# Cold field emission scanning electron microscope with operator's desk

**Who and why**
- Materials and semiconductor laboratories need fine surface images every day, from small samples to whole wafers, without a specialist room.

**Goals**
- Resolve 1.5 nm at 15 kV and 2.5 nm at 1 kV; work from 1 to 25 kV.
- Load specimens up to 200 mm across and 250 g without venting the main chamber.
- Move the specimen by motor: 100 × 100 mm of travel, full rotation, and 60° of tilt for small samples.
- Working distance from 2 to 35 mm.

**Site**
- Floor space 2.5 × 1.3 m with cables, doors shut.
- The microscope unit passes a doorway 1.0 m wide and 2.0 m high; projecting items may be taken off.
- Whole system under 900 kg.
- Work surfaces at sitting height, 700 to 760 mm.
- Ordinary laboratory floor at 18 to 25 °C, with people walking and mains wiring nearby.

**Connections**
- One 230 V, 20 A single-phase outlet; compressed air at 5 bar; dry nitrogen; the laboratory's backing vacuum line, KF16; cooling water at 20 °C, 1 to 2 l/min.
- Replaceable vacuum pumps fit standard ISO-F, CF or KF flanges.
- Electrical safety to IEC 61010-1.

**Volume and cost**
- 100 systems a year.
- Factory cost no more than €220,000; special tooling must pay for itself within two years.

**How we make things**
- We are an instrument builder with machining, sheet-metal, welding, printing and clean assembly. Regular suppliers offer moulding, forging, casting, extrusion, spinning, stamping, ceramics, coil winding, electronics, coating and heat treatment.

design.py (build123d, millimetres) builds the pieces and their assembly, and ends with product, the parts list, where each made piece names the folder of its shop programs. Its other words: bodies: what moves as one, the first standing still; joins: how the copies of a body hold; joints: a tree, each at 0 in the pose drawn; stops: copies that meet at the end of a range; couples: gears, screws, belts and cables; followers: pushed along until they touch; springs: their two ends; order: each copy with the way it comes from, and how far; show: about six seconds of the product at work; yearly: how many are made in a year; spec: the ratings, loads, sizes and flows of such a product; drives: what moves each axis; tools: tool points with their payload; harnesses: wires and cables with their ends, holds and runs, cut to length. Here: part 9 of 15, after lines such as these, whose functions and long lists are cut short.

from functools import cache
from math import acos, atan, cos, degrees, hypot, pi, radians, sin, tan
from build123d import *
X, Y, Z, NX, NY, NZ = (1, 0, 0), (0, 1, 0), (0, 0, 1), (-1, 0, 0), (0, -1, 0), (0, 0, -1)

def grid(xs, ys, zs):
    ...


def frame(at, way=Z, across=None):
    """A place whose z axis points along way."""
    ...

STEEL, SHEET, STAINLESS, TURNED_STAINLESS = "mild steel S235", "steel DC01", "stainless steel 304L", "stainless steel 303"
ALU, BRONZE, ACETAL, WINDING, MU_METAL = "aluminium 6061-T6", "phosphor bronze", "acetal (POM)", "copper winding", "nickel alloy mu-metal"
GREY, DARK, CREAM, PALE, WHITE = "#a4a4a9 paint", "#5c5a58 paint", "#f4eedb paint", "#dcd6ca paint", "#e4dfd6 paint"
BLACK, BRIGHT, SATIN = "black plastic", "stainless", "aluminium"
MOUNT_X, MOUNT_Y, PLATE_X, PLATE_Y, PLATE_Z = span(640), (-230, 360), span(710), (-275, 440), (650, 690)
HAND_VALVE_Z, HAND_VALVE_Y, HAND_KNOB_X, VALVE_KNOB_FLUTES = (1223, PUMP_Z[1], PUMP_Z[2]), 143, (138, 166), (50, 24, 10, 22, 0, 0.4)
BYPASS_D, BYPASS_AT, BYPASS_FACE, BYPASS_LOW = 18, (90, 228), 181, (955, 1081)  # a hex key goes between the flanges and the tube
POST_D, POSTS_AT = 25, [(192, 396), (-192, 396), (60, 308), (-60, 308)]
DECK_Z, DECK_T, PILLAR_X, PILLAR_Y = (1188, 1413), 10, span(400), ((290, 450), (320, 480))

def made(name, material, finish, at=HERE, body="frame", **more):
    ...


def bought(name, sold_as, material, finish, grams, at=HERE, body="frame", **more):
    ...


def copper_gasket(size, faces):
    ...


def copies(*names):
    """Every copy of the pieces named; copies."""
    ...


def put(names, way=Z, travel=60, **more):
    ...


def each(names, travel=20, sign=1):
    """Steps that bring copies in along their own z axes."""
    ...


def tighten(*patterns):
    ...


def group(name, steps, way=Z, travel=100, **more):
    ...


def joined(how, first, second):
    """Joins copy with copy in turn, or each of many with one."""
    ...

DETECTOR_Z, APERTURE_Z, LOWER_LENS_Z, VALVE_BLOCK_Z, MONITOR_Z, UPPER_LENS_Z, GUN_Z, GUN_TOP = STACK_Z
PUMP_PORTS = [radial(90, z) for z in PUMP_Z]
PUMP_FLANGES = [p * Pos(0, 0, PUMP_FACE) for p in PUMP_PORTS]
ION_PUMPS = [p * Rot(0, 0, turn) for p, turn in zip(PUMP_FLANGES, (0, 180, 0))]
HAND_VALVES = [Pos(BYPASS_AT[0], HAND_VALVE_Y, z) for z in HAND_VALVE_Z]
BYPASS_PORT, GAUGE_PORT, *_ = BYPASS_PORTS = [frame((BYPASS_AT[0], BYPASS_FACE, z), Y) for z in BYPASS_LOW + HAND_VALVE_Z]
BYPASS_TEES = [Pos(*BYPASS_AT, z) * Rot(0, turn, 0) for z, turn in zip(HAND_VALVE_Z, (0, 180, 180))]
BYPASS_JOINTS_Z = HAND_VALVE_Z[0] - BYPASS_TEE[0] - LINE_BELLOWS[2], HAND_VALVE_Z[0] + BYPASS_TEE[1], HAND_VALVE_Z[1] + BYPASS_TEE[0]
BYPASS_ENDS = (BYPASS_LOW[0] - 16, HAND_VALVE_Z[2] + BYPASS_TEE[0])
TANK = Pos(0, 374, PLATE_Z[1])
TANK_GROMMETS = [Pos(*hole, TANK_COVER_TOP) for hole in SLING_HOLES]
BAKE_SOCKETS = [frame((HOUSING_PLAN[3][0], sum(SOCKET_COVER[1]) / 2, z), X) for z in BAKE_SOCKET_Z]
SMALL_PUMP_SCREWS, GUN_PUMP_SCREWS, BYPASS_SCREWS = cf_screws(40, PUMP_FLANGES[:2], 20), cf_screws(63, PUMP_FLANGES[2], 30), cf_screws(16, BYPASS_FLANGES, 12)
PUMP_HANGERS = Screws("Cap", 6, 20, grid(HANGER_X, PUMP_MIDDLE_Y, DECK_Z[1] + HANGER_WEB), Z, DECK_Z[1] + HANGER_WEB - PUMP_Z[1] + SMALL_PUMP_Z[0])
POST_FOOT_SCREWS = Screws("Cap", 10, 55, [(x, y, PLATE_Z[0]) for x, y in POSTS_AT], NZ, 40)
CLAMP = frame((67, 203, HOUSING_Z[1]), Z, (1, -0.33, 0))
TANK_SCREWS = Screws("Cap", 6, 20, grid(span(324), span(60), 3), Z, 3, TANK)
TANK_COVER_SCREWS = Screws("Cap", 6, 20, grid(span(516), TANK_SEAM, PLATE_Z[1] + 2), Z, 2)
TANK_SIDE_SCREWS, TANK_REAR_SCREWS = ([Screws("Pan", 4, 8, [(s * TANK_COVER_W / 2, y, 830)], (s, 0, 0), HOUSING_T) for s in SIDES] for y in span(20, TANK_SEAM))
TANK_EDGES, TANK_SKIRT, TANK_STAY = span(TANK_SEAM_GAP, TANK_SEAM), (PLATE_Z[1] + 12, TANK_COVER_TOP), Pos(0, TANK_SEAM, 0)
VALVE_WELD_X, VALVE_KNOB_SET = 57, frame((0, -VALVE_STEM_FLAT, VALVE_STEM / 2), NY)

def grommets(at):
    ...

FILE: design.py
for size, faces in ((40, PUMP_FLANGES[:2]), (63, PUMP_FLANGES[2:]), (100, Pos(0, 0, GUN_TOP))):
    copper_gasket(size, faces)
made("Pump pipe", STAINLESS, BRIGHT, [PUMP_PORTS[0] * Rot(0, 0, 90), PUMP_PORTS[1]])
made("Gun pump pipe", STAINLESS, BRIGHT, PUMP_PORTS[2])
bought("Valve elbow", "stainless weld elbow 18 x 1, radius 28", "stainless steel 304", BRIGHT, 36, Pos(0, HAND_VALVE_Y, HAND_VALVE_Z[0]))
bought("Hand valve", "all-metal angle valve DN16, weld end and CF16, stem 8 with a flat, bakeable", "stainless steel 304", BRIGHT, 480, HAND_VALVES,
       threads=BYPASS_SCREWS.threads(HAND_VALVES[0])[12:18])
made("Valve knob", ALU, "black anodised", [frame((HAND_KNOB_X[0], HAND_VALVE_Y, z), X) for z in HAND_VALVE_Z])
made("Knob disc", "aluminium 5052-H32", SATIN, [frame((HAND_KNOB_X[1], HAND_VALVE_Y, z), X) for z in HAND_VALVE_Z])
made("Bypass pipe", STAINLESS, BRIGHT, Pos(*BYPASS_AT, 0))
made("Bypass tee", STAINLESS, BRIGHT, BYPASS_TEES)
made("Line bellows", "stainless steel 316L", BRIGHT, [Pos(*BYPASS_AT, z) for z in BYPASS_JOINTS_Z])
BYPASS_CAPS = made("Bypass cap", STAINLESS, BRIGHT, [frame((*BYPASS_AT, z), way) for z, way in zip(BYPASS_ENDS, (NZ, Z))])
BYPASS_BRANCHES, VALVE_STUBS = (made("Bypass branch", STAINLESS, BRIGHT, at) for at in ([p * Pos(0, 0, 4) for p in BYPASS_PORTS], [frame((VALVE_WELD_X, HAND_VALVE_Y, z), NX) for z in HAND_VALVE_Z[1:]]))
made("Bypass nozzle", STAINLESS, BRIGHT, BYPASS_PORT)
bought("Bypass gauge", "compact Pirani gauge on a tapped CF16 flange, 24 V 1 W", "stainless steel 304", DARK, 130, GAUGE_PORT, threads=BYPASS_SCREWS.threads(GAUGE_PORT)[6:12])
bought("Lower ion pump", "sputter ion pump 20 l/s, CF40, 5 kV, with bake heater 230 V 150 W, thermostat and thermal fuse", "steel", "grey steel", 11000, ION_PUMPS[:2], threads=SMALL_PUMP_SCREWS.threads(ION_PUMPS[1])[6:] + PUMP_HANGERS.threads(ION_PUMPS[1]))
bought("Gun ion pump", "sputter ion pump 60 l/s, CF63, 5 kV, with bake heater 230 V 300 W, thermostat and thermal fuse", "steel", "grey steel", 22000, ION_PUMPS[2], threads=GUN_PUMP_SCREWS.threads(ION_PUMPS[2]))
made("Rack post", "stainless steel 304", BRIGHT, [Pos(x, y, PLATE_Z[1]) for x, y in POSTS_AT])
LOWER_PILLARS, UPPER_PILLARS = (made("Pillar", TURNED_STAINLESS, BRIGHT, [Pos(p) for p in grid(PILLAR_X, ys, z + DECK_T)]) for ys, z in zip(PILLAR_Y, DECK_Z))
made("Pump deck", ALU, SATIN)
made("Pump shelf", ALU, SATIN)
made("Housing lid", SHEET, WHITE)
made("Right pump cover", SHEET, WHITE)
made("Left pump cover", SHEET, WHITE)
made("Rear pump cover", SHEET, WHITE)
made("Valve hatch", SHEET, WHITE)
made("Socket cover", ALU, "#c3c1bd paint")
bought("Bake socket", "snap-in socket 230 V 6 A with earth, for the bake jackets", "PA6", BLACK, 12, BAKE_SOCKETS)
made("Cable saddle", "PA12", BLACK, CLAMP)
bought("Gun supply", "field emission gun HV module -30 kV with extractor and flash supplies, 24 V 100 W", "steel", "zinc steel", 9500, TANK)
made("Tank cover", SHEET, WHITE)
made("Rear tank cover", SHEET, WHITE)
made("Tank cover stay", SHEET, "zinc steel", [TANK_STAY * Rot(0, 0, turn) for turn in (0, 180)])
made("Junction cover", SHEET, WHITE)
TANK_BUSHES = grommets(TANK_GROMMETS)

PUMP_LINES = list(zip(("valve section", "monitor section", "gun chamber"), copies("Valve section", "Monitor section", "Gun chamber"), copies("Pump pipe", "Gun pump pipe"),
                      copies("CF40 flange", "CF63 flange"), copies("Valve elbow", VALVE_STUBS), copies("Hand valve")))
BYPASS_RUN = [BYPASS_CAPS[0], "Bypass pipe-1", *(copy for two in zip(copies("Line bellows"), copies("Bypass tee")) for copy in two), BYPASS_CAPS[1]]
PUMP_JOINS = [
    *[[a, b, "weld"] for _, section, pipe, flange, stub, valve in PUMP_LINES for a, b in ((pipe, section), (flange, pipe), (stub, pipe), (valve, stub))],
    *joined("weld", BYPASS_RUN[:-1], BYPASS_RUN[1:]), *joined("weld", BYPASS_BRANCHES, copies("Bypass pipe", "Bypass pipe", "Bypass tee")),
    *joined("weld", "CF16 flange", BYPASS_BRANCHES), *joined("weld", "Bypass nozzle", "Chamber"),
    *joined("glue", "Knob disc", "Valve knob"), *joined("weld", "Junction cover", "Tank cover"), *joined("snap", TANK_BUSHES, "Tank cover"), *joined("snap", "Bake socket", "Right pump cover"),
]
WELDED_SECTIONS = [
    {"group": name, "steps": [*put(section), *put(pipe, Y), *put(flange, Y), *put(stub, X if k else NZ), *put(valve, X), *(each("Upper aperture neck") if k == 1 else [])]}
    for k, (name, section, pipe, flange, stub, valve) in enumerate(PUMP_LINES)
]
PUMP_STEPS = [
    *put("Gun supply", Y), *tighten(TANK_SCREWS), *put("Tank cover stay"), *tighten(TANK_COVER_SCREWS),
    *group("tank cover", [*put("Tank cover"), *put("Junction cover"), *put(TANK_BUSHES)], Z, 400), *tighten(*TANK_SIDE_SCREWS), *put("Rack post", Z, 200), *tighten(POST_FOOT_SCREWS),
]
